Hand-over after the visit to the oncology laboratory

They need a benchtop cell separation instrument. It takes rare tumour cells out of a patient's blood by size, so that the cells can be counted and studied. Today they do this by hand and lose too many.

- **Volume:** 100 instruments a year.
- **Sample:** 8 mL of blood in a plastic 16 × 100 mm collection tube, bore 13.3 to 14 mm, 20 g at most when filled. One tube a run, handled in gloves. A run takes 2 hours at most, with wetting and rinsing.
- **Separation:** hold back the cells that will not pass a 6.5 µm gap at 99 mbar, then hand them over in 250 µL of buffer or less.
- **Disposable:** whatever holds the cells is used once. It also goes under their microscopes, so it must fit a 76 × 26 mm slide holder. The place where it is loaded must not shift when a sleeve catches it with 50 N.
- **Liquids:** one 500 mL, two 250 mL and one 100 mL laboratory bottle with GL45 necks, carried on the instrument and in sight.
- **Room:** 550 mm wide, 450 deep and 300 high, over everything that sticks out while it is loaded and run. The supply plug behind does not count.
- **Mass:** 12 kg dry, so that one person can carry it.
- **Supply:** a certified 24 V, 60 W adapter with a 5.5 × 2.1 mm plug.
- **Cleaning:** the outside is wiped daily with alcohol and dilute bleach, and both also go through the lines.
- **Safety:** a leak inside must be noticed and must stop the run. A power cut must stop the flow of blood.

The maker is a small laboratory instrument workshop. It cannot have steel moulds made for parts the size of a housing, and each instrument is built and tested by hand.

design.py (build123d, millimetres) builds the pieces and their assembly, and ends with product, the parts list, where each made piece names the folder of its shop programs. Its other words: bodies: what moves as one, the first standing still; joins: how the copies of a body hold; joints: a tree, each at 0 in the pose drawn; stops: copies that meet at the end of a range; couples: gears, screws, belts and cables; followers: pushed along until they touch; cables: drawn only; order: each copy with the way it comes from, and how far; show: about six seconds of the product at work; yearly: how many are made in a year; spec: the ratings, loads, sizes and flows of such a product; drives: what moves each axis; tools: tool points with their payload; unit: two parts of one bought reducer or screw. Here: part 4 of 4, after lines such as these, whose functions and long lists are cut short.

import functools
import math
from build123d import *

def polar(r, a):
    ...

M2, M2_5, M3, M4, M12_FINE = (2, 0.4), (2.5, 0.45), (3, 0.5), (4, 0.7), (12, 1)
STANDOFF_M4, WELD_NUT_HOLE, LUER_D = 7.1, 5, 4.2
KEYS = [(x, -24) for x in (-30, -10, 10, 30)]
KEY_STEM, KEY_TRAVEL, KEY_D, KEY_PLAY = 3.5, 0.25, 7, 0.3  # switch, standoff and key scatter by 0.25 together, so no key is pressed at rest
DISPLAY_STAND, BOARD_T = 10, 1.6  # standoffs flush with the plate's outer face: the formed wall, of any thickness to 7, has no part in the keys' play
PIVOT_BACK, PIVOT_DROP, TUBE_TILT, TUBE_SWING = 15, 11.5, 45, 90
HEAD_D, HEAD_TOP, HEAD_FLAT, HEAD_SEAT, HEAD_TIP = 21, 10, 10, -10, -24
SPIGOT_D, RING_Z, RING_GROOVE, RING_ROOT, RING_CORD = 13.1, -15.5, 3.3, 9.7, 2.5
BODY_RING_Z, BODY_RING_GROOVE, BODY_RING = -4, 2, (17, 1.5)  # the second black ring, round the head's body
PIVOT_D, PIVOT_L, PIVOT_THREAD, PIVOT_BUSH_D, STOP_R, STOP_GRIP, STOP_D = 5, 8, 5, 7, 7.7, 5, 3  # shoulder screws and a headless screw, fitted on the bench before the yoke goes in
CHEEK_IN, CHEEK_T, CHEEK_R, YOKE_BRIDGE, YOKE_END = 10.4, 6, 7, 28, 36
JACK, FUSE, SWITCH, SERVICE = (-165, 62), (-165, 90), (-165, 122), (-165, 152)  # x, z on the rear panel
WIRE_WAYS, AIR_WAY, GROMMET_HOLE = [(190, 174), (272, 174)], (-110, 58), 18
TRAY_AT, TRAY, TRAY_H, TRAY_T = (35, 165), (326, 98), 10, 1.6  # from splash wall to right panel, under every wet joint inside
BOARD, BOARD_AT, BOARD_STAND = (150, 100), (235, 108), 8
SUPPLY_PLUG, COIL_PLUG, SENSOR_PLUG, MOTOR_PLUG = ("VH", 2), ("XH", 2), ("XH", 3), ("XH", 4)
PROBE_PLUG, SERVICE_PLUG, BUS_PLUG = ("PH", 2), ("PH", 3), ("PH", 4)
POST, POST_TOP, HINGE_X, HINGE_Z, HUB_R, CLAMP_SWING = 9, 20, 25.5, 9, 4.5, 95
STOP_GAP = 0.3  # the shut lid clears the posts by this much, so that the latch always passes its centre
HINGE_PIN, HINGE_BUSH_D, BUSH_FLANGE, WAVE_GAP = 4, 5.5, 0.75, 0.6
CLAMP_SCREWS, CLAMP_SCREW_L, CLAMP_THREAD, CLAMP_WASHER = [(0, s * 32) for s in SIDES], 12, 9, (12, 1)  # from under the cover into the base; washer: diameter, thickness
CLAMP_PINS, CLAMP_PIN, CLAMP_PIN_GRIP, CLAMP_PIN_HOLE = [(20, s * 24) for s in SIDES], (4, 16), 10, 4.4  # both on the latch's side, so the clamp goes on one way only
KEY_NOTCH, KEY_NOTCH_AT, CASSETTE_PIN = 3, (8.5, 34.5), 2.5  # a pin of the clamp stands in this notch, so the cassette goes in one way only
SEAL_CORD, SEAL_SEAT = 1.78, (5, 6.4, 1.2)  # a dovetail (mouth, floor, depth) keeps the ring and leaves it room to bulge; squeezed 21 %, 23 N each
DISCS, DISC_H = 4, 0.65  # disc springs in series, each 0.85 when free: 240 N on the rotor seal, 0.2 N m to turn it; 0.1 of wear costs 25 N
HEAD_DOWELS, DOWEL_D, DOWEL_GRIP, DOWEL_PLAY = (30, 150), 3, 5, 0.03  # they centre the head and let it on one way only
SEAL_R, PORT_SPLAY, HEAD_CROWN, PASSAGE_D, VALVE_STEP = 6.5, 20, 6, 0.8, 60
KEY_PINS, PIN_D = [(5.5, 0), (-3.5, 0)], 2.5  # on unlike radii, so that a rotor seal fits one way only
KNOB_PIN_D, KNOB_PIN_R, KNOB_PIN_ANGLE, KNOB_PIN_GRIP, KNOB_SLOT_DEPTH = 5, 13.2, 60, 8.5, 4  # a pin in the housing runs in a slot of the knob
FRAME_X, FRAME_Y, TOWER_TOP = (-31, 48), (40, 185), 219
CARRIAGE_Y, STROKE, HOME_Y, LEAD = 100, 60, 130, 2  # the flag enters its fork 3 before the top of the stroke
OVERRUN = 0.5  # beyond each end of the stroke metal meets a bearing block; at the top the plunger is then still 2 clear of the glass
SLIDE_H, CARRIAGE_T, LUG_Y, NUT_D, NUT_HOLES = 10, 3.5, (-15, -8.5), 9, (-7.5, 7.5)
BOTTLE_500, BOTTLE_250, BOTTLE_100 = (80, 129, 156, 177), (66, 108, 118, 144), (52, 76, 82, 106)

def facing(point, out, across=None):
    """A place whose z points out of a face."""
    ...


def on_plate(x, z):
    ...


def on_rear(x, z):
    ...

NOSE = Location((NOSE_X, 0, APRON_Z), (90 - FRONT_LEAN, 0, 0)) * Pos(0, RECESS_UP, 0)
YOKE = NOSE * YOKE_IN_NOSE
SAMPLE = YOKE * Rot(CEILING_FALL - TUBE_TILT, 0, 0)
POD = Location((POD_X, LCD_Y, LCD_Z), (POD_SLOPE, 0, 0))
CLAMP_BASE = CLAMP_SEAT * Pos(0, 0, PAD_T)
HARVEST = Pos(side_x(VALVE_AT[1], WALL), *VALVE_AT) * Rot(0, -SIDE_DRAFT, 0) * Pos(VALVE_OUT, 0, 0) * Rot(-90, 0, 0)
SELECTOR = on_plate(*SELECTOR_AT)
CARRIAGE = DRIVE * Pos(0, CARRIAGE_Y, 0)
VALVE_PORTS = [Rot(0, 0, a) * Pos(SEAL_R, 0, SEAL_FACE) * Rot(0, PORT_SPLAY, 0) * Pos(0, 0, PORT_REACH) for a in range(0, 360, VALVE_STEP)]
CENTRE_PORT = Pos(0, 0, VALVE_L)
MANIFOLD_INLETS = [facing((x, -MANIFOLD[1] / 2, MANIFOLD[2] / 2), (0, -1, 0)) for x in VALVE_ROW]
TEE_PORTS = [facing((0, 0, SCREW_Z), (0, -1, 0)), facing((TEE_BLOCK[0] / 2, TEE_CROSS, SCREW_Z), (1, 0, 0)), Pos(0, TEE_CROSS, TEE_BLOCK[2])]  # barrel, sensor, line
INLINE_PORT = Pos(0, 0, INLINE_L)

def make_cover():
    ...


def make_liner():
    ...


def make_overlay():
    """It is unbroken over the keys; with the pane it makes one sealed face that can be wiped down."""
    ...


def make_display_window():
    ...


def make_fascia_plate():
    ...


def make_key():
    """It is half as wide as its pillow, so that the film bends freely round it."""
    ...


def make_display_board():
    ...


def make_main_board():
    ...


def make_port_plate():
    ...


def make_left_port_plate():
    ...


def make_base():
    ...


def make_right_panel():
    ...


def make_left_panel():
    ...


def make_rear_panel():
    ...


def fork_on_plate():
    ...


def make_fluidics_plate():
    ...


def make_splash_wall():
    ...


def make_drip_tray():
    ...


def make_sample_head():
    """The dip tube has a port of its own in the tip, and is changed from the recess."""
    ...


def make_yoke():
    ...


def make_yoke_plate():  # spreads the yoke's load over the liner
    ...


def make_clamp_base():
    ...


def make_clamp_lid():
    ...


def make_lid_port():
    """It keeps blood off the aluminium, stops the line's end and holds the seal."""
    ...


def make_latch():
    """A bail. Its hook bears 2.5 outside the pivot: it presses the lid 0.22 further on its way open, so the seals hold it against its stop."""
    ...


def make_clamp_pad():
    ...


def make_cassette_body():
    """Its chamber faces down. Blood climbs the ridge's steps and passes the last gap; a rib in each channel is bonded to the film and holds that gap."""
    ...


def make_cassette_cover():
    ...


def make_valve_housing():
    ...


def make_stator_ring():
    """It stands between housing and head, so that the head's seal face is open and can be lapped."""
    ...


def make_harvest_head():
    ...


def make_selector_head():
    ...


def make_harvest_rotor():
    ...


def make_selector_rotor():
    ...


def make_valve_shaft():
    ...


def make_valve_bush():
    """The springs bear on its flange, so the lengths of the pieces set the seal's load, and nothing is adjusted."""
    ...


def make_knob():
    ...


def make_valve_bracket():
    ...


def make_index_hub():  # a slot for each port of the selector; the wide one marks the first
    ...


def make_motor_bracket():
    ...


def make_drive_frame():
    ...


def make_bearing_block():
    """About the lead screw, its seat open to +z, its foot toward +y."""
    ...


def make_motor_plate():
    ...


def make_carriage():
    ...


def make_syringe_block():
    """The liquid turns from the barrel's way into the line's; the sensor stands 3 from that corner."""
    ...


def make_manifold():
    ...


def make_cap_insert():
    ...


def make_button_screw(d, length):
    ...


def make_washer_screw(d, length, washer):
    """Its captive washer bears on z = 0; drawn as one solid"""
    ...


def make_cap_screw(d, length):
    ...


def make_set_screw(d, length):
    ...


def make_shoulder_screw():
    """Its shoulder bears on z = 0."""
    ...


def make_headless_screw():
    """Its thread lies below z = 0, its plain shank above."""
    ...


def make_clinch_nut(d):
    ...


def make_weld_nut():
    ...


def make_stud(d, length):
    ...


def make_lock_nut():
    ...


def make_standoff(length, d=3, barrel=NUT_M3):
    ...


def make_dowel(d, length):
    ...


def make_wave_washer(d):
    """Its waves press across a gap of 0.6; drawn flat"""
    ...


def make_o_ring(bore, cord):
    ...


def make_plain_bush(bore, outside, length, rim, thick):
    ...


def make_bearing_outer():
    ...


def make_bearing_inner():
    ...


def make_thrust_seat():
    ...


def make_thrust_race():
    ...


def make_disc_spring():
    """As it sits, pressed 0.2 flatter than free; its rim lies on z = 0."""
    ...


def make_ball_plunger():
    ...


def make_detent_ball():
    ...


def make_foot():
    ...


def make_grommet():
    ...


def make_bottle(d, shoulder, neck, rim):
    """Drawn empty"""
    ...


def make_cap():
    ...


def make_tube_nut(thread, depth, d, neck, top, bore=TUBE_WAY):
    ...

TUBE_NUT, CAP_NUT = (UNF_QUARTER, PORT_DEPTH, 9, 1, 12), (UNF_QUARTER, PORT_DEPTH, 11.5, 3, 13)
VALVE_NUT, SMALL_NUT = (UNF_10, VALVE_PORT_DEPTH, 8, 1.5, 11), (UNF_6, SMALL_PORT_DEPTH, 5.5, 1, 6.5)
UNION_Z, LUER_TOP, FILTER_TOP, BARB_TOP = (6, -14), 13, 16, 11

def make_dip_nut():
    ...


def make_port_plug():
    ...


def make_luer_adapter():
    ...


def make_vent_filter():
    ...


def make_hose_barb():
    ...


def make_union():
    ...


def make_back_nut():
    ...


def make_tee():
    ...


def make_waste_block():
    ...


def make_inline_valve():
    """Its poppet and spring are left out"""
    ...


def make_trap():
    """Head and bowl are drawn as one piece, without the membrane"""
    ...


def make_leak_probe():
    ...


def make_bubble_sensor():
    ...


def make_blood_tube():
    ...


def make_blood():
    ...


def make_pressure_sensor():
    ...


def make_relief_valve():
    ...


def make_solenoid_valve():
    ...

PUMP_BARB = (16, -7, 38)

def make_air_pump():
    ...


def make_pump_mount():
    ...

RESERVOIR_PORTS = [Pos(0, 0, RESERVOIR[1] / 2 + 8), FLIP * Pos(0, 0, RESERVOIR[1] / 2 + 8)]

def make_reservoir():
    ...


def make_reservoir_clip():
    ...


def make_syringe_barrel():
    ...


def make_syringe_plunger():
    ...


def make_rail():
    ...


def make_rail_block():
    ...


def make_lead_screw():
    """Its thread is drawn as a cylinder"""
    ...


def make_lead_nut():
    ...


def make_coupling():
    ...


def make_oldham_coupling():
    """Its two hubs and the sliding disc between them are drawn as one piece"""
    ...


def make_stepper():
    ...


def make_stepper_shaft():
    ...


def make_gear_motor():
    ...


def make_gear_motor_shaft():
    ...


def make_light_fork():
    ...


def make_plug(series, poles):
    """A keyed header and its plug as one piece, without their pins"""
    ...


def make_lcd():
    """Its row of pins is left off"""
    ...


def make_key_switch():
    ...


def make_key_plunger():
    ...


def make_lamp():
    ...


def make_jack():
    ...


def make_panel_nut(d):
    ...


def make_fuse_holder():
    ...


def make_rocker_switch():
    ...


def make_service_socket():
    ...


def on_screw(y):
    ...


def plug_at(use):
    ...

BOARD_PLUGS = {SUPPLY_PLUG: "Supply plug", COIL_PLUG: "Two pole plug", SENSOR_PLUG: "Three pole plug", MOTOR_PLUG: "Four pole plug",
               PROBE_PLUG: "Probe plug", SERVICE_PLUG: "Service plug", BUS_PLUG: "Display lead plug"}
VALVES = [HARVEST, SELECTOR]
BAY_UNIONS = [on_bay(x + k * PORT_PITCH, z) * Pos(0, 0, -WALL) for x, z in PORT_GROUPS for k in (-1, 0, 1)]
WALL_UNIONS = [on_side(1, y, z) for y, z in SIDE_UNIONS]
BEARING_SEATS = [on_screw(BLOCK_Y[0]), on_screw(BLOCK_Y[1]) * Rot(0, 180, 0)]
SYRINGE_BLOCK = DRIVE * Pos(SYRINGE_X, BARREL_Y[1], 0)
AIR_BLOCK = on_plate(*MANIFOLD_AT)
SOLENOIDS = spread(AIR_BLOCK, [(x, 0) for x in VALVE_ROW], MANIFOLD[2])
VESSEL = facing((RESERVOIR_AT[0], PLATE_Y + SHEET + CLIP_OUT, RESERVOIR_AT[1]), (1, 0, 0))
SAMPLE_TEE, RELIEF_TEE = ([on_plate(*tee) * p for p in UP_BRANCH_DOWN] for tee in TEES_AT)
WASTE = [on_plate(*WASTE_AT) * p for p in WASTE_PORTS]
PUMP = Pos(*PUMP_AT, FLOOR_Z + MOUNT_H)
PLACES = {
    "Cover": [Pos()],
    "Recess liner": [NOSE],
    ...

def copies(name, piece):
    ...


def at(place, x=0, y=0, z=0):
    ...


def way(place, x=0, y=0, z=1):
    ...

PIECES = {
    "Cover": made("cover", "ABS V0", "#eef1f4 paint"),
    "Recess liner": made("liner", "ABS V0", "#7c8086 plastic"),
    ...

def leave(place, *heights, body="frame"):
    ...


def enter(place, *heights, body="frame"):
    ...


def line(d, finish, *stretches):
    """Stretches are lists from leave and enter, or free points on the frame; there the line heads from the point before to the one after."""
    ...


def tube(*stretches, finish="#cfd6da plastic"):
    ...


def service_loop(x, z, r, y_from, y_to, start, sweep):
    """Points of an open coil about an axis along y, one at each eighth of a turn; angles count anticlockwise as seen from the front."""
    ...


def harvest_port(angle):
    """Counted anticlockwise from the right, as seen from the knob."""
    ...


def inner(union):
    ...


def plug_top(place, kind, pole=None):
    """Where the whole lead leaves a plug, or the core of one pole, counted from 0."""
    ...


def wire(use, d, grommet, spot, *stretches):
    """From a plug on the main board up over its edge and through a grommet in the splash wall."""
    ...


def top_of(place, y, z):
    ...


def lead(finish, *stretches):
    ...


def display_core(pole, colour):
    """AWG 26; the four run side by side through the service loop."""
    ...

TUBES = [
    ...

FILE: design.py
    tube(leave(SELECTOR * CENTRE_PORT, 0, 12), (108, 140, 114), (88, 156, 116), (74, 192, 116), enter(RELIEF_TEE[2], 13, 0)),
    tube(leave(RELIEF_TEE[0], 0, 12), (73, 198, 189), (70, 166, 194), (58, 148, 202), (45, 148, 211), enter(SYRINGE_BLOCK * TEE_PORTS[2], 13, 0)),
    # waste: from the relief valve, from the cassette, to the bottle
    tube(leave(RELIEF_TEE[1] * INLINE_PORT, 0, 12), (125, 197, 150), (117, 184, 144), (96, 183, 132), (89, 194, 106), enter(WASTE[3], 13, 0)),
    tube(leave(inner(WALL_UNIONS[2]), 0, 13), (156, 166, 96), (160, 188, 70), enter(WASTE[0] * INLINE_PORT, 13, 0)),
    tube(leave(WASTE[1], 0, 12), (56, 196, 57), (48, 168, 54), (0, 150, 50), *service_loop(-80, 88, 35, 138, 126, 270, -450), (-112, 150, 132), (-116, 171, 158), enter(inner(BAY_UNIONS[0]), 15, 0)),
    # air
    line(5, "#e9e4d8 plastic", leave(PUMP * Pos(*PUMP_BARB), 0), (32, 280, 97), (48, 266, 101), (59, 251, 83), (49, 243, 62), enter(PLACES["Hose barb"][0], BARB_TOP)),
    tube(leave(VESSEL * RESERVOIR_PORTS[1], 0, 12), (-121, 235, 57), leave(on_plate(*AIR_WAY) * Pos(-3, 0, 0), -4, 3), (-99, 201, 53), enter(AIR_BLOCK * MANIFOLD_INLETS[0], 19, 0)),
]

# Supply: a certified 24 V 2.5 A adapter at the rear jack, then fuse and rocker switch, to the main board's supply plug. The display's right-hand key stops the run, through the controller.
# 24 V rail, 1.6 A at most: two A4988 stepper drivers (selector motor 0.67 A a phase; syringe motor 0.45 A, so that it stalls at 150 N), three low-side switches (pump 0.13 A;
#   air and vent valves 0.06 A each). The vent valve is normally open and the air valve normally shut: a loss of power vents the sample, and the waste check valve then stops the flow.
# 5 V rail, 0.5 A from a step-down module: controller, buzzer, two pressure sensors and two leak probes in parallel (analogue inputs), two light forks and the
#   bubble sensor (inputs), display board (I2C), service port. A wet probe stops pump and syringe and vents the sample.
# Each has a wire of its own from the plug of its name. The drives have no brakes. A wire of several cores is drawn as one line
WIRES = [
    wire("syringe motor", 3.5, 0, (0, 0), (-50, 188, 184), enter(on_screw(FRAME_Y[1] + 14) * facing((-21, 0, 0), (-1, 0, 0)), 0)),
    wire("syringe fork", 2.5, 0, polar(4, 200), (-84, 186, 162), (-52, 186, 140), enter(PLACES["Home sensor"][0] * facing((-11, 0, 9), (-1, 0, 0)), 0)),
    wire("air valve", 2.5, 0, polar(4, 250), (-98, 178, 152), top_of(SOLENOIDS[0], 8, 26)),
    wire("vent valve", 2.5, 0, polar(4, 300), (-88, 176, 156), top_of(SOLENOIDS[1], 8, 26)),
    wire("left probe", 2.5, 0, polar(4, 350), (-76, 176, 160), (-52, 170, 120), (-50, 186, 80), top_of(PLACES["Leak probe"][1], 5, 8)),
    wire("right probe", 2.5, 0, polar(4, 40), (-60, 164, 180), (0, 158, 172), (48, 164, 162), (58, 178, 125), (62, 180, 70), (76, 190, 47), (100, 203, 45),
         enter(PLACES["Leak probe"][0] * facing((-8, 0, 8), (-1, 0, 0)), 0)),
    wire("air sensor", 2.5, 0, polar(4, 150), (-110, 197, 160), enter(PLACES["Air pressure sensor"][0] * facing((0, 0, 12), way(PLACES["Air pressure sensor"][0].inverse())) * Pos(0, 0, 5), 0)),
    wire("line sensor", 2.5, 0, polar(4, 95), (-60, 170, 186), (0, 156, 182), (44, 162, 182), (61, 181, 192), enter(PLACES["Line pressure sensor"][0] * facing((-5, 0, 12), (-1, 0, 0)), 0)),
    wire("selector motor", 3.5, 1, polar(3.5, 135), (0, 288, 174), (98, 314, 156), top_of(PLACES["Selector motor"][0], 14, -56)),
    wire("selector fork", 2.5, 1, polar(3.5, 315), (0, 258, 168), (100, 232, 162), enter(fork_on_plate() * facing((-11, 0, 9), (-1, 0, 0)), 0)),
    wire("bubble sensor", 2.5, 1, polar(3.5, 45), (0, 250, 180), (88, 224, 184), top_of(PLACES["Bubble sensor"][0], 5, 6)),
    wire("pump", 2.5, 1, polar(3.5, 225), (-100, 282, 145), (-78, 291, 72), enter(PUMP * facing((-59, 0, 16), (-1, 0, 0)), 0)),
    *[display_core(pole, colour) for pole, colour in enumerate(("red", "yellow", "white", "black"))],
    line(3, "grey plastic", leave(plug_top(plug_at("service"), SERVICE_PLUG), 0), (-178, 262, 90), (-178, 290, 140), leave(on_rear(*SERVICE), -14)),
    lead("red plastic", enter(on_rear(*JACK) * Pos(0, 2, 0), -13), (-165, 300, 70), (-165, 294, 82), leave(on_rear(*FUSE), -30)),
    lead("red plastic", leave(on_rear(*FUSE) * facing((-5, 0, -20), (-1, 0, 0)), 0), (-178, 308, 104), (-172, 306, 118), leave(on_rear(*SWITCH) * Pos(-3.5, 0, 0), -17)),
    lead("red plastic", enter(on_rear(*SWITCH) * Pos(3.5, 0, 0), -17), (-167, 303, 112), enter(plug_top(plug_at("supply"), SUPPLY_PLUG, 0), 0)),
    lead("black plastic", enter(on_rear(*JACK) * Pos(0, -2, 0), -13), (-164, 292, 64), (-168, 286, 90), enter(plug_top(plug_at("supply"), SUPPLY_PLUG, 1), 0)),
]


# ---------------------------------------------------------------- joins and order of assembly
def every(*names):
    """All copies of each piece; (name, numbers) takes some."""
    return [f"{name}-{k}" for n in names for name, numbers in [(n, range(1, len(PLACES[n]) + 1)) if isinstance(n, str) else n] for k in numbers]


def joined(how, host, *names):
    return [[copy, f"{host}-1", how] for copy in every(*names)]


def paired(how, first, second):
    return [[a, b, how] for a, b in zip(every(first), every(second))]


def first(*names):
    return [{"put": every(*names)}]


def put(name, travel=30, side=(0, 0, 1), **more):
    """One step for the copies that come from the same side; side is in each copy's own axes."""
    steps = {}
    for copy in every(name):
        piece, _, k = copy.rpartition("-")
        steps.setdefault(tuple(way(PLACES[piece][int(k) - 1], *side)), []).append(copy)
    return [{"put": these, "from": list(v), "travel": travel, **more} for v, these in steps.items()]


def bring(names, v, travel):
    return [{"put": every(*names), "from": list(v), "travel": travel}]


def group(name, steps, v=None, travel=0, **more):
    return [{"group": name, "steps": steps}, {"put": [f"@{name}"], **({"from": list(v), "travel": travel} if v else more)}]


BACK, ABOVE, FRONT, REAR = (0, 0, -1), (0, 0, 1), (0, -1, 0), (0, 1, 0)


def valve_steps(k, name):
    """The harvest valve (1) or the selector (2). The head's screws load the disc springs."""
    axis, one, two = way(VALVES[k - 1]), [k], [2 * k - 1, 2 * k]
    rotor = first(("Valve shaft", one)) + put(("Rotor pin", two)) + put(f"{name} rotor seal")
    springs = [step for n in range(DISCS) for step in bring([("Disc spring", [DISCS * k - DISCS + n + 1])], axis, 30)]
    return (first(("Valve housing", one)) + put(("Valve bush", one)) + put(("Head dowel", two)) + springs
            + bring([("Thrust bearing seat", one), ("Thrust bearing race", one)], axis, 40) + group(f"{name} rotor", rotor, axis, 65)
            + put(("Stator ring", one)) + put(f"{name} head") + put(("Head screw", range(3 * k - 2, 3 * k + 1)), 45) + put(f"{name} port nut"))


def bearing_steps(k):
    return group(f"bearing block {k}", first(("Bearing block", [k])) + bring([("Bearing outer ring", [k]), ("Bearing inner ring", [k])], way(BEARING_SEATS[k - 1]), 15),
                 way(BEARING_SEATS[k - 1], z=-1), 30)


SYRINGE_DRIVE = (
    first("Drive frame") + bring(["Guide rail", "Guide block"], FRONT, 20) + put("Rail screw")
    + group("screw", first("Carriage") + bring(["Lead nut", "Lead screw"], BACK, 100) + put("Lead nut screw") + bearing_steps(1) + bearing_steps(2) + put("Coupling"), FRONT, 50)
    + put("Carriage screw") + put("Bearing block screw") + put("Home sensor", 20, (-1, 0, 0)) + put("Home sensor screw")
    + group("motor", first("Motor plate") + bring(["Syringe motor", "Syringe motor shaft"], ABOVE, 30) + put("Syringe motor screw"), ABOVE, 60) + put("Motor plate screw") + put("Coupling set screw, thread lock", 10)
    + group("syringe", first("Syringe block") + bring(["Syringe barrel", "Syringe plunger"], BACK, 20) + put("Syringe nut") + put("Line pressure sensor"), FRONT, 50)
    + put("Syringe block screw") + put("Plunger screw", 14))
FLUIDICS = (
    first("Fluidics plate") + put("Plate nut", 10) + put("Small plate nut", 10) + put(("Grommet", [3]), 10)
    + group("selector", valve_steps(2, "Selector"), FRONT, 40) + put("Selector screw") + put("Index hub", side=BACK) + put("Hub set screw, thread lock", 25)
    + put("Index sensor", 20, (-1, 0, 0)) + put("Index sensor screw") + put("Selector coupling", side=BACK) + put(("Selector set screw, thread lock", [1]), 10)
    + group("gear motor", first("Motor bracket") + bring(["Selector motor", "Selector motor shaft"], REAR, 30) + put("Gearbox screw", 12), REAR, 50)
    + put("Motor bracket screw") + put(("Selector set screw, thread lock", [2]), 10)
    + group("syringe drive", SYRINGE_DRIVE, FRONT, 30) + put("Frame screw")
    + group("manifold", first("Manifold") + put("Solenoid valve") + put("Vent valve") + put("Solenoid screw", 40) + put("Manifold nut") + put("Air pressure sensor") + put("Relief valve")
            + put(("Air adapter", [1])) + put(("Air filter", [1])), FRONT, 40) + put("Manifold screw")
    + group("sample tee", first(("Tee", [1])) + put(("Check valve", [1])) + put(("Tee nut", [1, 4, 5])), FRONT, 70)
    + group("relief tee", first(("Tee", [2])) + put("Liquid relief valve") + put(("Tee nut", [2, 6, 7])), FRONT, 70)
    + group("waste block", first("Waste block") + put(("Check valve", [2])) + put(("Tee nut", [3, 8, 9, 10])), FRONT, 70)
    + group("trap", first("Liquid trap") + put(("Tee nut", [11, 12])), FRONT, 70) + put("Leak probe", 70) + put("Tee screw") + put("Bubble sensor", 70) + put("Bubble sensor screw")
    + put("Reservoir clip") + put("Clip screw", 50)
    + group("reservoir", first("Reservoir") + put("Reservoir nut") + put(("Air adapter", [2])) + put(("Air filter", [2])) + put("Hose barb"), path=[[100, 0, 0], [0, 100, 0]]))
WELD_NUTS, PANEL_NUTS = {"Right": (1, 2, 3, 4), "Left": (5, 6, 7, 8)}, {"Right": (1, 2), "Left": (3, 4)}


def panel_steps(hand):
    """Weld nuts and clinch nuts go in before the panel is coated, their threads masked; here they follow it"""
    return first(f"{hand} panel") + put(("Panel weld nut", WELD_NUTS[hand]), 10) + put(("Panel nut", PANEL_NUTS[hand]), 10)


RIGHT_WALL = (
    panel_steps("Right") + put("Side union") + put("Side back nut") + put("Side tube nut")
    + group("harvest valve", first("Valve bracket") + put("Bracket stud", 15, BACK)
            + group("harvest body", valve_steps(1, "Harvest") + put("Valve stop pin", 15) + bring(["Detent", "Detent ball"], way(PLACES["Detent"][0]), 15), REAR, 50)
            + put("Harvest valve screw") + bring(["Knob"], FRONT, 30) + put("Knob set screw, thread lock"), (1, 0, 0), 30) + put("Bracket nut"))
SAMPLE_MOUNT = (
    first("Yoke") + put("Pivot bush", 10) + group("head", first("Sample head") + put("Body O-ring", side=BACK) + put("Tube O-ring", side=BACK) + put("Head nut") + put("Dip tube nut"), FRONT, 50)
    + put("Swing stop pin") + put("Friction washer", 10) + put("Pivot screw, thread lock"))
# The user lays a cassette into the finished, open clamp for each run; here it goes in before the shut lid
CASSETTE_CLAMP = (
    first("Clamp base") + put("Clamp base pin", 20) + put("Cassette pin", 20) + group("cassette", first("Cassette body") + put("Cassette cover", 10, BACK), ABOVE, 20)
    + group("lid", first("Clamp lid") + put("Lid bush", 15) + put("Lid port", 20, BACK) + put("Face seal", 10, BACK) + put("Lid nut"), ABOVE, 30) + put(("Hinge pin", [3, 4]), 20)
    + group("latch", first("Latch") + put("Latch bush", 15), (1, 0, 0), 20) + bring(["Latch washer"], (1, 0, 0), 15) + put(("Hinge pin", [1, 2]), 20))
COVER = (
    first("Cover") + group("fascia", first("Fascia plate") + put("Display standoff", 15, BACK) + group("overlay", first("Overlay") + put("Display window", 10, BACK), way(POD), 10), way(POD), 30)
    + put("Clamp pad") + put("Left port plate", 20, BACK) + put("Port plate screw") + put("Port plate", 20, BACK) + put("Bay union") + put("Bay back nut") + put("Bay tube nut")
    + group("display", first("Display board") + put("LCD") + bring(["Key switch", "Key plunger"], way(POD), 30) + put("Key") + put("Lamp") + put("Display plug"), way(POD, z=-1), 60) + put("Display screw")
    + group("recess", first("Recess liner") + group("sample mount", SAMPLE_MOUNT, path=[way(YOKE, z=-12), way(NOSE, z=70)]) + put("Yoke plate") + put("Yoke screw"), way(NOSE), 100)
    + group("clamp", CASSETTE_CLAMP, ABOVE, 50) + put("Clamp base screw"))


def bottle_steps(k, glass):
    one = [k]
    cap = put(("Cap insert", one)) + put(("Bottle cap", one), 50) + put(("Vent adapter", one)) + put(("Cap nut", one))
    plug = put(("Port plug", [max(k - 1, 1)])) if k != 2 else put("Cap plug")
    return group(f"bottle {k}", first(glass) + cap + plug + put(("Vent filter", one)), FRONT, 140)


# Each tube nut goes in with its line and ferrule, and is tightened once both ends are in place; here the nuts go in bare
ORDER = (
    first("Base") + put("Base nut", 10) + put("Tray standoff", 15, BACK) + put("Drip tray") + put("Tray screw")
    + group("fluidics", FLUIDICS, ABOVE, 40)
    + group("splash wall", first("Splash wall") + put("Splash wall nut", 10) + put("Board standoff", 15, BACK) + put(("Grommet", [1, 2]), 10), ABOVE, 170)
    + put("Floor screw", 15) + put("Tie screw")
    + group("main board", first("Main board") + [step for name in BOARD_PLUGS.values() for step in put(name)], (-1, 0, 0), 70) + put("Board screw")
    + group("pump", first("Air pump") + put("Pump mount", side=BACK), ABOVE, 170) + put("Pump screw, thread lock", 15)
    + group("right wall", RIGHT_WALL, (1, 0, 0), 50) + group("left wall", panel_steps("Left"), (-1, 0, 0), 50) + put("Panel screw", 15) + put("Foot", side=BACK) + put("Foot screw")
    + group("rear wall", first("Rear panel") + put("Supply jack") + put("Service socket") + put("Fuse holder", 40) + put("Power switch") + put("Socket nut") + put("Fuse nut", 40), REAR, 40) + put("Rear screw")
    + group("cover", COVER, ABOVE, 230) + put("Cover screw")
    + bottle_steps(4, "Priming bottle") + bottle_steps(3, ("Reagent bottle", [2])) + bottle_steps(2, ("Reagent bottle", [1])) + bottle_steps(1, "Waste bottle")
    + group("sample", first("Blood tube") + put("Blood", 100), way(SAMPLE, z=-1), 60))

# "press" is a tight fit in the sizes for dowels, keys, outer bearing rings and Luer tapers. It also stands for clinch nuts, studs and standoffs, which are
#   swaged into their sheets; for plain bushes and inner bearing rings, which are tight by their makers'
#   tolerances and drawn at nominal size; and for the blood tube, which is pushed over its O-ring by hand
# "weld" on the cassette is a heat bond over its rim and ribs, and "rests" under it leaves out that the shut lid clamps it
JOINS = (
    joined("glue", "Cover", "Recess liner", "Fascia plate", "Port plate", "Clamp pad") + joined("glue", "Overlay", "Fascia plate", "Display window") + joined("press", "Fascia plate", "Display standoff")
    + joined("solder", "Display board", "LCD", "Key switch", "Lamp", "Display plug") + paired("press", "Key", "Key plunger")
    + joined("solder", "Main board", *BOARD_PLUGS.values())
    + joined("press", "Base", "Base nut", "Tray standoff") + joined("press", "Splash wall", "Splash wall nut", "Board standoff") + joined("press", "Fluidics plate", "Plate nut", "Small plate nut")
    + joined("snap", "Rear panel", "Power switch") + joined("press", "Yoke", "Pivot bush") + joined("press", "Blood tube", "Tube O-ring")
    + joined("press", "Clamp base", "Hinge pin", "Cassette pin", "Clamp base pin") + joined("press", "Clamp lid", "Lid bush", "Lid port") + joined("press", "Latch", "Latch bush")
    + joined("weld", "Cassette body", "Cassette cover") + joined("rests", "Clamp base", "Cassette cover")
    + paired("press", ("Rotor pin", [1, 2, 3, 4]), ("Valve shaft", [1, 1, 2, 2])) + joined("press", "Valve housing", "Valve stop pin") + joined("press", "Valve bracket", "Bracket stud")
    + paired("press", "Valve bush", "Valve housing") + paired("press", "Head dowel", ("Valve housing", [1, 1, 2, 2]))
    + [join for hand in WELD_NUTS for join in joined("weld", f"{hand} panel", ("Panel weld nut", WELD_NUTS[hand])) + joined("press", f"{hand} panel", ("Panel nut", PANEL_NUTS[hand]))]
    + paired("press", "Bearing outer ring", "Bearing block") + joined("press", "Lead screw", "Bearing inner ring")
    + joined("clamp", "Reservoir", "Reservoir clip") + paired("press", "Air filter", "Air adapter") + paired("press", "Vent filter", "Vent adapter") + paired("press", "Hose barb", ("Air filter", [2]))
    + joined("rests", "Cover", "Waste bottle", "Reagent bottle", "Priming bottle"))


def valve_rotor(k):
    return every(("Valve shaft", [k]), ("Thrust bearing race", [k]), ("Rotor pin", [2 * k - 1, 2 * k]))


def joint(name, kind, moves, place, axis, span=None, **more):
    return {"name": name, "type": kind, "on": "frame", "moves": moves, "at": at(place), "axis": way(place, *axis), **({"range": list(span)} if span else {}), **more}


if __name__ == "__main__":
    assembly = Compound(children=[
        *copies("Cover", make_cover()),  # Cover
        *copies("Recess liner", make_liner()),  # Recess liner
        *copies("Overlay", make_overlay()),  # Overlay
        *copies("Display window", make_display_window()),  # Display window
        *copies("Fascia plate", make_fascia_plate()),  # Fascia plate
        *copies("Display standoff", make_standoff(DISPLAY_STAND)),  # Display standoff
        *copies("Display board", make_display_board()),  # Display board
        *copies("Display screw", make_button_screw(3, 6)),  # Display screw
        *copies("LCD", make_lcd()),  # LCD
        *copies("Key switch", make_key_switch()),  # Key switch
        *copies("Key plunger", make_key_plunger()),  # Key plunger
        *copies("Key", make_key()),  # Key
        *copies("Lamp", make_lamp()),  # Lamp
        *copies("Left port plate", make_left_port_plate()),  # Left port plate
        *copies("Port plate", make_port_plate()),  # Port plate

        *copies("Port plate screw", make_button_screw(3, 6)),  # Port plate screw
        *copies("Bay union", make_union()),  # Bay union
        *copies("Side union", make_union()),  # Side union
        *copies("Bay back nut", make_back_nut()),  # Bay back nut
        *copies("Side back nut", make_back_nut()),  # Side back nut
        *copies("Bay tube nut", make_tube_nut(*TUBE_NUT)),  # Bay tube nut
        *copies("Side tube nut", make_tube_nut(*TUBE_NUT)),  # Side tube nut
        *copies("Yoke", make_yoke()),  # Yoke
        *copies("Yoke plate", make_yoke_plate()),  # Yoke plate
        *copies("Yoke screw", make_button_screw(3, 8)),  # Yoke screw
        *copies("Pivot bush", make_plain_bush(PIVOT_D, PIVOT_BUSH_D, CHEEK_T, 11, 1)),  # Pivot bush
        *copies("Friction washer", make_wave_washer(PIVOT_D)),  # Friction washer
        *copies("Sample head", make_sample_head()),  # Sample head
        *copies("Pivot screw, thread lock", make_shoulder_screw()),  # Pivot screw, thread lock
        *copies("Swing stop pin", make_headless_screw()),  # Swing stop pin
        *copies("Tube O-ring", make_o_ring(RING_ROOT, RING_CORD)),  # Tube O-ring
        *copies("Body O-ring", make_o_ring(*BODY_RING)),  # Body O-ring
        *copies("Head nut", make_tube_nut(*SMALL_NUT)),  # Head nut
        *copies("Dip tube nut", make_dip_nut()),  # Dip tube nut
        *copies("Blood tube", make_blood_tube()),  # Blood tube
        *copies("Blood", make_blood()),  # Blood
        *copies("Base", make_base()),  # Base
        *copies("Right panel", make_right_panel()),  # Right panel
        *copies("Left panel", make_left_panel()),  # Left panel
        *copies("Panel weld nut", make_weld_nut()),  # Panel weld nut
        *copies("Panel nut", make_clinch_nut(4)),  # Panel nut
        *copies("Rear panel", make_rear_panel()),  # Rear panel
        *copies("Base nut", make_clinch_nut(4)),  # Base nut
        *copies("Foot", make_foot()),  # Foot
        *copies("Foot screw", make_button_screw(4, 12)),  # Foot screw
        *copies("Panel screw", make_button_screw(4, 6)),  # Panel screw
        *copies("Cover screw", make_button_screw(4, 8)),  # Cover screw
        *copies("Rear screw", make_button_screw(4, 6)),  # Rear screw
        *copies("Floor screw", make_button_screw(4, 6)),  # Floor screw
        *copies("Tie screw", make_button_screw(4, 6)),  # Tie screw
        *copies("Supply jack", make_jack()),  # Supply jack
        *copies("Service socket", make_service_socket()),  # Service socket
        *copies("Socket nut", make_panel_nut(8)),  # Socket nut
        *copies("Fuse holder", make_fuse_holder()),  # Fuse holder
        *copies("Fuse nut", make_panel_nut(12)),  # Fuse nut
        *copies("Power switch", make_rocker_switch()),  # Power switch
        *copies("Splash wall", make_splash_wall()),  # Splash wall
        *copies("Splash wall nut", make_clinch_nut(4)),  # Splash wall nut
        *copies("Board standoff", make_standoff(BOARD_STAND)),  # Board standoff
        *copies("Grommet", make_grommet()),  # Grommet
        *copies("Main board", make_main_board()),  # Main board
        *copies("Board screw", make_button_screw(3, 6)),  # Board screw
        *copies("Supply plug", make_plug(*SUPPLY_PLUG)),  # Supply plug
        *copies("Two pole plug", make_plug(*COIL_PLUG)),  # Two pole plug
        *copies("Three pole plug", make_plug(*SENSOR_PLUG)),  # Three pole plug
        *copies("Four pole plug", make_plug(*MOTOR_PLUG)),  # Four pole plug
        *copies("Probe plug", make_plug(*PROBE_PLUG)),  # Probe plug
        *copies("Service plug", make_plug(*SERVICE_PLUG)),  # Service plug
        *copies("Display lead plug", make_plug(*BUS_PLUG)),  # Display lead plug
        *copies("Display plug", make_plug(*BUS_PLUG)),  # Display plug
        *copies("Drip tray", make_drip_tray()),  # Drip tray
        *copies("Tray standoff", make_standoff(TRAY_H, 4, STANDOFF_M4)),  # Tray standoff
        *copies("Tray screw", make_button_screw(4, 6)),  # Tray screw
        *copies("Fluidics plate", make_fluidics_plate()),  # Fluidics plate
        *copies("Plate nut", make_clinch_nut(4)),  # Plate nut
        *copies("Small plate nut", make_clinch_nut(3)),  # Small plate nut
        *copies("Clamp pad", make_clamp_pad()),  # Clamp pad
        *copies("Clamp base", make_clamp_base()),  # Clamp base
        *copies("Clamp base pin", make_dowel(*CLAMP_PIN)),  # Clamp base pin
        *copies("Clamp base screw", make_washer_screw(M4[0], CLAMP_SCREW_L, CLAMP_WASHER)),  # Clamp base screw
        *copies("Clamp lid", make_clamp_lid()),  # Clamp lid
        *copies("Latch", make_latch()),  # Latch
        *copies("Hinge pin", make_dowel(HINGE_PIN, 16)),  # Hinge pin
        *copies("Lid bush", make_plain_bush(HINGE_PIN, HINGE_BUSH_D, 5.25, 9, BUSH_FLANGE)),  # Lid bush
        *copies("Latch bush", make_plain_bush(HINGE_PIN, HINGE_BUSH_D, 5.25, 9, BUSH_FLANGE)),  # Latch bush
        *copies("Latch washer", make_wave_washer(4)),  # Latch washer
        *copies("Lid port", make_lid_port()),  # Lid port
        *copies("Face seal", make_o_ring(SEAL_CORD, SEAL_CORD)),  # Face seal
        *copies("Lid nut", make_tube_nut(*SMALL_NUT)),  # Lid nut
        *copies("Cassette pin", make_dowel(CASSETTE_PIN, 6)),  # Cassette pin
        *copies("Cassette body", make_cassette_body()),  # Cassette body
        *copies("Cassette cover", make_cassette_cover()),  # Cassette cover
        *copies("Valve bracket", make_valve_bracket()),  # Valve bracket
        *copies("Bracket stud", make_stud(4, 12)),  # Bracket stud
        *copies("Bracket nut", make_lock_nut()),  # Bracket nut
        *copies("Valve housing", make_valve_housing()),  # Valve housing
        *copies("Valve bush", make_valve_bush()),  # Valve bush
        *copies("Disc spring", make_disc_spring()),  # Disc spring
        *copies("Thrust bearing seat", make_thrust_seat()),  # Thrust bearing seat
        *copies("Thrust bearing race", make_thrust_race()),  # Thrust bearing race
        *copies("Valve shaft", make_valve_shaft()),  # Valve shaft
        *copies("Rotor pin", make_dowel(PIN_D, 6)),  # Rotor pin
        *copies("Harvest rotor seal", make_harvest_rotor()),  # Harvest rotor seal
        *copies("Selector rotor seal", make_selector_rotor()),  # Selector rotor seal
        *copies("Head dowel", make_dowel(DOWEL_D, 24)),  # Head dowel
        *copies("Stator ring", make_stator_ring()),  # Stator ring
        *copies("Harvest head", make_harvest_head()),  # Harvest head
        *copies("Selector head", make_selector_head()),  # Selector head
        *copies("Head screw", make_cap_screw(2.5, 25)),  # Head screw
        *copies("Harvest valve screw", make_button_screw(3, 8)),  # Harvest valve screw
        *copies("Selector screw", make_button_screw(3, 6)),  # Selector screw
        *copies("Harvest port nut", make_tube_nut(*VALVE_NUT)),  # Harvest port nut
        *copies("Selector port nut", make_tube_nut(*VALVE_NUT)),  # Selector port nut
        *copies("Detent", make_ball_plunger()),  # Detent
        *copies("Detent ball", make_detent_ball()),  # Detent ball
        *copies("Knob", make_knob()),  # Knob
        *copies("Knob set screw, thread lock", make_set_screw(4, 12)),  # Knob set screw, thread lock
        *copies("Valve stop pin", make_dowel(KNOB_PIN_D, 18)),  # Valve stop pin
        *copies("Index hub", make_index_hub()),  # Index hub
        *copies("Hub set screw, thread lock", make_set_screw(4, 5)),  # Hub set screw, thread lock
        *copies("Selector coupling", make_oldham_coupling()),  # Selector coupling
        *copies("Selector set screw, thread lock", make_set_screw(3, 5)),  # Selector set screw, thread lock
        *copies("Motor bracket", make_motor_bracket()),  # Motor bracket
        *copies("Motor bracket screw", make_button_screw(3, 6)),  # Motor bracket screw
        *copies("Selector motor", make_gear_motor()),  # Selector motor
        *copies("Selector motor shaft", make_gear_motor_shaft()),  # Selector motor shaft
        *copies("Gearbox screw", make_button_screw(3, 6)),  # Gearbox screw
        *copies("Index sensor", make_light_fork()),  # Index sensor
        *copies("Index sensor screw", make_button_screw(3, 8)),  # Index sensor screw
        *copies("Drive frame", make_drive_frame()),  # Drive frame
        *copies("Frame screw", make_button_screw(4, 8)),  # Frame screw
        *copies("Guide rail", make_rail()),  # Guide rail
        *copies("Guide block", make_rail_block()),  # Guide block
        *copies("Rail screw", make_cap_screw(3, 8)),  # Rail screw
        *copies("Bearing block", make_bearing_block()),  # Bearing block
        *copies("Bearing block screw", make_cap_screw(3, 12)),  # Bearing block screw
        *copies("Bearing outer ring", make_bearing_outer()),  # Bearing outer ring
        *copies("Bearing inner ring", make_bearing_inner()),  # Bearing inner ring
        *copies("Lead screw", make_lead_screw()),  # Lead screw
        *copies("Lead nut", make_lead_nut()),  # Lead nut
        *copies("Lead nut screw", make_cap_screw(3, 8)),  # Lead nut screw
        *copies("Carriage", make_carriage()),  # Carriage
        *copies("Carriage screw", make_cap_screw(3, 6)),  # Carriage screw
        *copies("Coupling", make_coupling()),  # Coupling
        *copies("Coupling set screw, thread lock", make_set_screw(3, 5)),  # Coupling set screw, thread lock
        *copies("Motor plate", make_motor_plate()),  # Motor plate
        *copies("Motor plate screw", make_cap_screw(3, 12)),  # Motor plate screw
        *copies("Syringe motor", make_stepper()),  # Syringe motor
        *copies("Syringe motor shaft", make_stepper_shaft()),  # Syringe motor shaft
        *copies("Syringe motor screw", make_cap_screw(3, 12)),  # Syringe motor screw
        *copies("Home sensor", make_light_fork()),  # Home sensor
        *copies("Home sensor screw", make_button_screw(3, 8)),  # Home sensor screw
        *copies("Syringe block", make_syringe_block()),  # Syringe block
        *copies("Syringe block screw", make_cap_screw(3, 16)),  # Syringe block screw
        *copies("Syringe barrel", make_syringe_barrel()),  # Syringe barrel
        *copies("Syringe plunger", make_syringe_plunger()),  # Syringe plunger
        *copies("Plunger screw", make_cap_screw(3, 10)),  # Plunger screw
        *copies("Syringe nut", make_tube_nut(*TUBE_NUT)),  # Syringe nut
        *copies("Line pressure sensor", make_pressure_sensor()),  # Line pressure sensor
        *copies("Manifold", make_manifold()),  # Manifold
        *copies("Manifold screw", make_button_screw(4, 10)),  # Manifold screw
        *copies("Solenoid valve", make_solenoid_valve()),  # Solenoid valve
        *copies("Vent valve", make_solenoid_valve()),  # Vent valve
        *copies("Solenoid screw", make_cap_screw(2, 8)),  # Solenoid screw
        *copies("Manifold nut", make_tube_nut(*TUBE_NUT)),  # Manifold nut
        *copies("Air pressure sensor", make_pressure_sensor()),  # Air pressure sensor
        *copies("Relief valve", make_relief_valve()),  # Relief valve
        *copies("Air adapter", make_luer_adapter()),  # Air adapter
        *copies("Air filter", make_vent_filter()),  # Air filter
        *copies("Hose barb", make_hose_barb()),  # Hose barb
        *copies("Reservoir", make_reservoir()),  # Reservoir
        *copies("Reservoir nut", make_tube_nut(*TUBE_NUT)),  # Reservoir nut
        *copies("Reservoir clip", make_reservoir_clip()),  # Reservoir clip
        *copies("Clip screw", make_button_screw(3, 8)),  # Clip screw
        *copies("Tee", make_tee()),  # Tee
        *copies("Waste block", make_waste_block()),  # Waste block
        *copies("Check valve", make_inline_valve()),  # Check valve
        *copies("Liquid relief valve", make_inline_valve()),  # Liquid relief valve
        *copies("Liquid trap", make_trap()),  # Liquid trap
        *copies("Leak probe", make_leak_probe()),  # Leak probe
        *copies("Bubble sensor", make_bubble_sensor()),  # Bubble sensor
        *copies("Bubble sensor screw", make_button_screw(3, 8)),  # Bubble sensor screw
        *copies("Tee nut", make_tube_nut(*TUBE_NUT)),  # Tee nut
        *copies("Tee screw", make_cap_screw(3, 20)),  # Tee screw
        *copies("Air pump", make_air_pump()),  # Air pump
        *copies("Pump mount", make_pump_mount()),  # Pump mount
        *copies("Pump screw, thread lock", make_button_screw(3, 6)),  # Pump screw, thread lock
        *copies("Waste bottle", make_bottle(*BOTTLE_500)),  # Waste bottle
        *copies("Reagent bottle", make_bottle(*BOTTLE_250)),  # Reagent bottle
        *copies("Priming bottle", make_bottle(*BOTTLE_100)),  # Priming bottle
        *copies("Cap insert", make_cap_insert()),  # Cap insert
        *copies("Bottle cap", make_cap()),  # Bottle cap
        *copies("Vent adapter", make_luer_adapter()),  # Vent adapter
        *copies("Vent filter", make_vent_filter()),  # Vent filter
        *copies("Cap nut", make_tube_nut(*CAP_NUT)),  # Cap nut
        *copies("Cap plug", make_tube_nut(*CAP_NUT, bore=0)),  # Cap plug
        *copies("Port plug", make_port_plug()),  # Port plug
    ])

KEY_NUMBERS = range(1, len(KEYS) + 1)
SYRINGE_RANGE = (HOME_Y - STROKE - OVERRUN - CARRIAGE_Y, HOME_Y + OVERRUN - CARRIAGE_Y)
LID_STOP = -round(math.degrees(STOP_GAP / (2 * HINGE_X + 2)), 2)

product = {
    "name": "Benchtop cell separation instrument",
    "yearly": 100,
    "pieces": PIECES,
    "bodies": {
        "frame": every("Base"),
        "knob": valve_rotor(1) + every("Harvest rotor seal", "Knob", "Knob set screw, thread lock"),
        "detent": every("Detent ball"),
        "lid": every("Clamp lid", "Lid bush", "Lid port", "Face seal", "Lid nut"),
        "latch": every("Latch", "Latch bush"),
        "sample": every("Sample head", "Pivot screw, thread lock", "Swing stop pin", "Tube O-ring", "Body O-ring", "Head nut", "Dip tube nut", "Blood tube", "Blood"),
        "carriage": every("Carriage", "Guide block", "Carriage screw", "Lead nut", "Lead nut screw", "Syringe plunger", "Plunger screw"),
        "lead screw": every("Lead screw", "Bearing inner ring", "Coupling", "Coupling set screw, thread lock", "Syringe motor shaft"),
        "selector": valve_rotor(2) + every("Selector rotor seal", "Index hub", "Hub set screw, thread lock", "Selector coupling", "Selector set screw, thread lock", "Selector motor shaft"),
        **{f"key {k}": every(("Key", [k]), ("Key plunger", [k])) for k in KEY_NUMBERS}},
    "joins": JOINS,
    "joints": [
        joint("harvest valve", "hinge", "knob", HARVEST, BACK, (0, VALVE_STEP), holds_by=["Detent ball-1", "Valve shaft-1"]),
        joint("detent", "slide", "detent", PLACES["Detent ball"][0], ABOVE, (0, 0.7)),
        joint("clamp latch", "hinge", "latch", CLAMP_BASE * Pos(HINGE_X, 0, HINGE_Z), REAR, (0, CLAMP_SWING), after={"clamp lid": LID_STOP}, holds_by=["Latch washer-1", "Latch bush-1"]),
        # lifted by hand; past upright its weight keeps it on its stop
        joint("clamp lid", "hinge", "lid", CLAMP_BASE * Pos(-HINGE_X, 0, HINGE_Z), FRONT, (LID_STOP, CLAMP_SWING), after={"clamp latch": CLAMP_SWING}, holds_by="hand"),
        joint("sample mount", "hinge", "sample", YOKE, (-1, 0, 0), (-TUBE_TILT, TUBE_SWING - TUBE_TILT), holds_by=["Friction washer-1", "Pivot screw, thread lock-1"]),
        joint("syringe", "slide", "carriage", CARRIAGE * Pos(0, 0, SLIDE_H / 2), (0, 1, 0), SYRINGE_RANGE),
        joint("lead screw", "hinge", "lead screw", on_screw(CARRIAGE_Y), ABOVE),
        joint("selector", "hinge", "selector", SELECTOR, ABOVE),
        # each key is sent back by the snap dome inside its switch
        *[joint(f"key {k}", "slide", f"key {k}", place, BACK, (0, KEY_TRAVEL)) for k, place in zip(KEY_NUMBERS, PLACES["Key"])]],
    "stops": [
        {"joint": "harvest valve", "at": 0, "between": ["Knob-1", "Valve stop pin-1"]},
        {"joint": "harvest valve", "at": VALVE_STEP, "between": ["Knob-1", "Valve stop pin-1"]},
        {"joint": "clamp latch", "at": 0, "between": ["Latch-1", "Clamp lid-1"]},
        {"joint": "clamp latch", "at": CLAMP_SWING, "between": ["Latch-1", "Clamp base-1"]},
        {"joint": "clamp lid", "at": LID_STOP, "between": ["Clamp lid-1", "Clamp base-1"]},
        {"joint": "clamp lid", "at": CLAMP_SWING, "between": ["Clamp lid-1", "Clamp base-1"]},
        {"joint": "sample mount", "at": -TUBE_TILT, "between": ["Swing stop pin-1", "Yoke-1"]},
        {"joint": "sample mount", "at": TUBE_SWING - TUBE_TILT, "between": ["Swing stop pin-1", "Yoke-1"]},
        {"joint": "syringe", "at": SYRINGE_RANGE[0], "between": ["Lead nut screw-1", "Bearing block-1"]},
        {"joint": "syringe", "at": SYRINGE_RANGE[1], "between": ["Carriage-1", "Bearing block-2"]},
        *[{"joint": f"key {k}", "at": end, "between": [f"Key plunger-{k}", f"Key switch-{k}"]} for k in KEY_NUMBERS for end in (0, KEY_TRAVEL)]],
    "couples": [{"follows": "lead screw", "drive": "syringe", "ratio": -360 / LEAD, "between": ["Lead screw-1", "Lead nut-1"], "unit": True}],
    "followers": [{"joint": "detent", "between": ["Detent ball-1", "Valve shaft-1"], "toward": -1}],
    "drives": [
        {"joint": "syringe", "by": ["Syringe motor-1", "Syringe motor shaft-1"], "rated": 50, "peak": 150, "speed": 10, "brake": False},
        {"joint": "selector", "by": ["Selector motor-1", "Selector motor shaft-1"], "rated": 0.6, "peak": 0.9, "speed": 150, "brake": False}],
    "tools": [{"on": "Sample head-1", "at": at(SAMPLE, z=HEAD_TIP), "payload_kg": 0.02}],
    "cables": TUBES + WIRES,
    "order": ORDER,
    "show": [
        {"move": {"clamp lid": LID_STOP}, "seconds": 0.1}, {"move": {"clamp latch": CLAMP_SWING}, "seconds": 0.5}, {"move": {"clamp lid": CLAMP_SWING}, "seconds": 0.7},
        {"move": {"clamp lid": LID_STOP}, "seconds": 0.7}, {"move": {"clamp latch": 0}, "seconds": 0.4}, {"move": {"clamp lid": 0}, "seconds": 0.1},
        {"move": {"key 1": KEY_TRAVEL}, "seconds": 0.2}, {"move": {"key 1": 0}, "seconds": 0.2},
        {"move": {"sample mount": TUBE_SWING - TUBE_TILT, "selector": 180}, "seconds": 0.8},
        {"move": {"sample mount": -TUBE_TILT, "syringe": HOME_Y - STROKE - CARRIAGE_Y}, "seconds": 1.2},
        {"move": {"harvest valve": VALVE_STEP, "selector": 0}, "seconds": 0.8},
        {"move": {"syringe": HOME_Y - CARRIAGE_Y}, "seconds": 1.2}],
    "spec": {
        "grams": 10000,
        "volts": 24, "watts": 60,  # the adapter's rating; the instrument draws 38 at most
        "flows": [
            {"of": "saline", "bar": 0.1, "in": at(harvest_port(120), z=-1), "out": at(harvest_port(180), z=-1), "open": {"harvest valve": 0}, "shut": {"harvest valve": VALVE_STEP}, "bore": 0.5},
            {"of": "saline", "bar": 1, "in": at(SELECTOR * CENTRE_PORT, z=-1), "out": at(SELECTOR * VALVE_PORTS[0], z=-1), "open": {"selector": 0}, "shut": {"selector": VALVE_STEP / 2}, "bore": 0.5}],
        "work": [{"drive": "syringe", "by": "motor", "out": "syringe", "travel": STROKE + 2 * OVERRUN, "newtons": 50, "rated": 150}]},
}
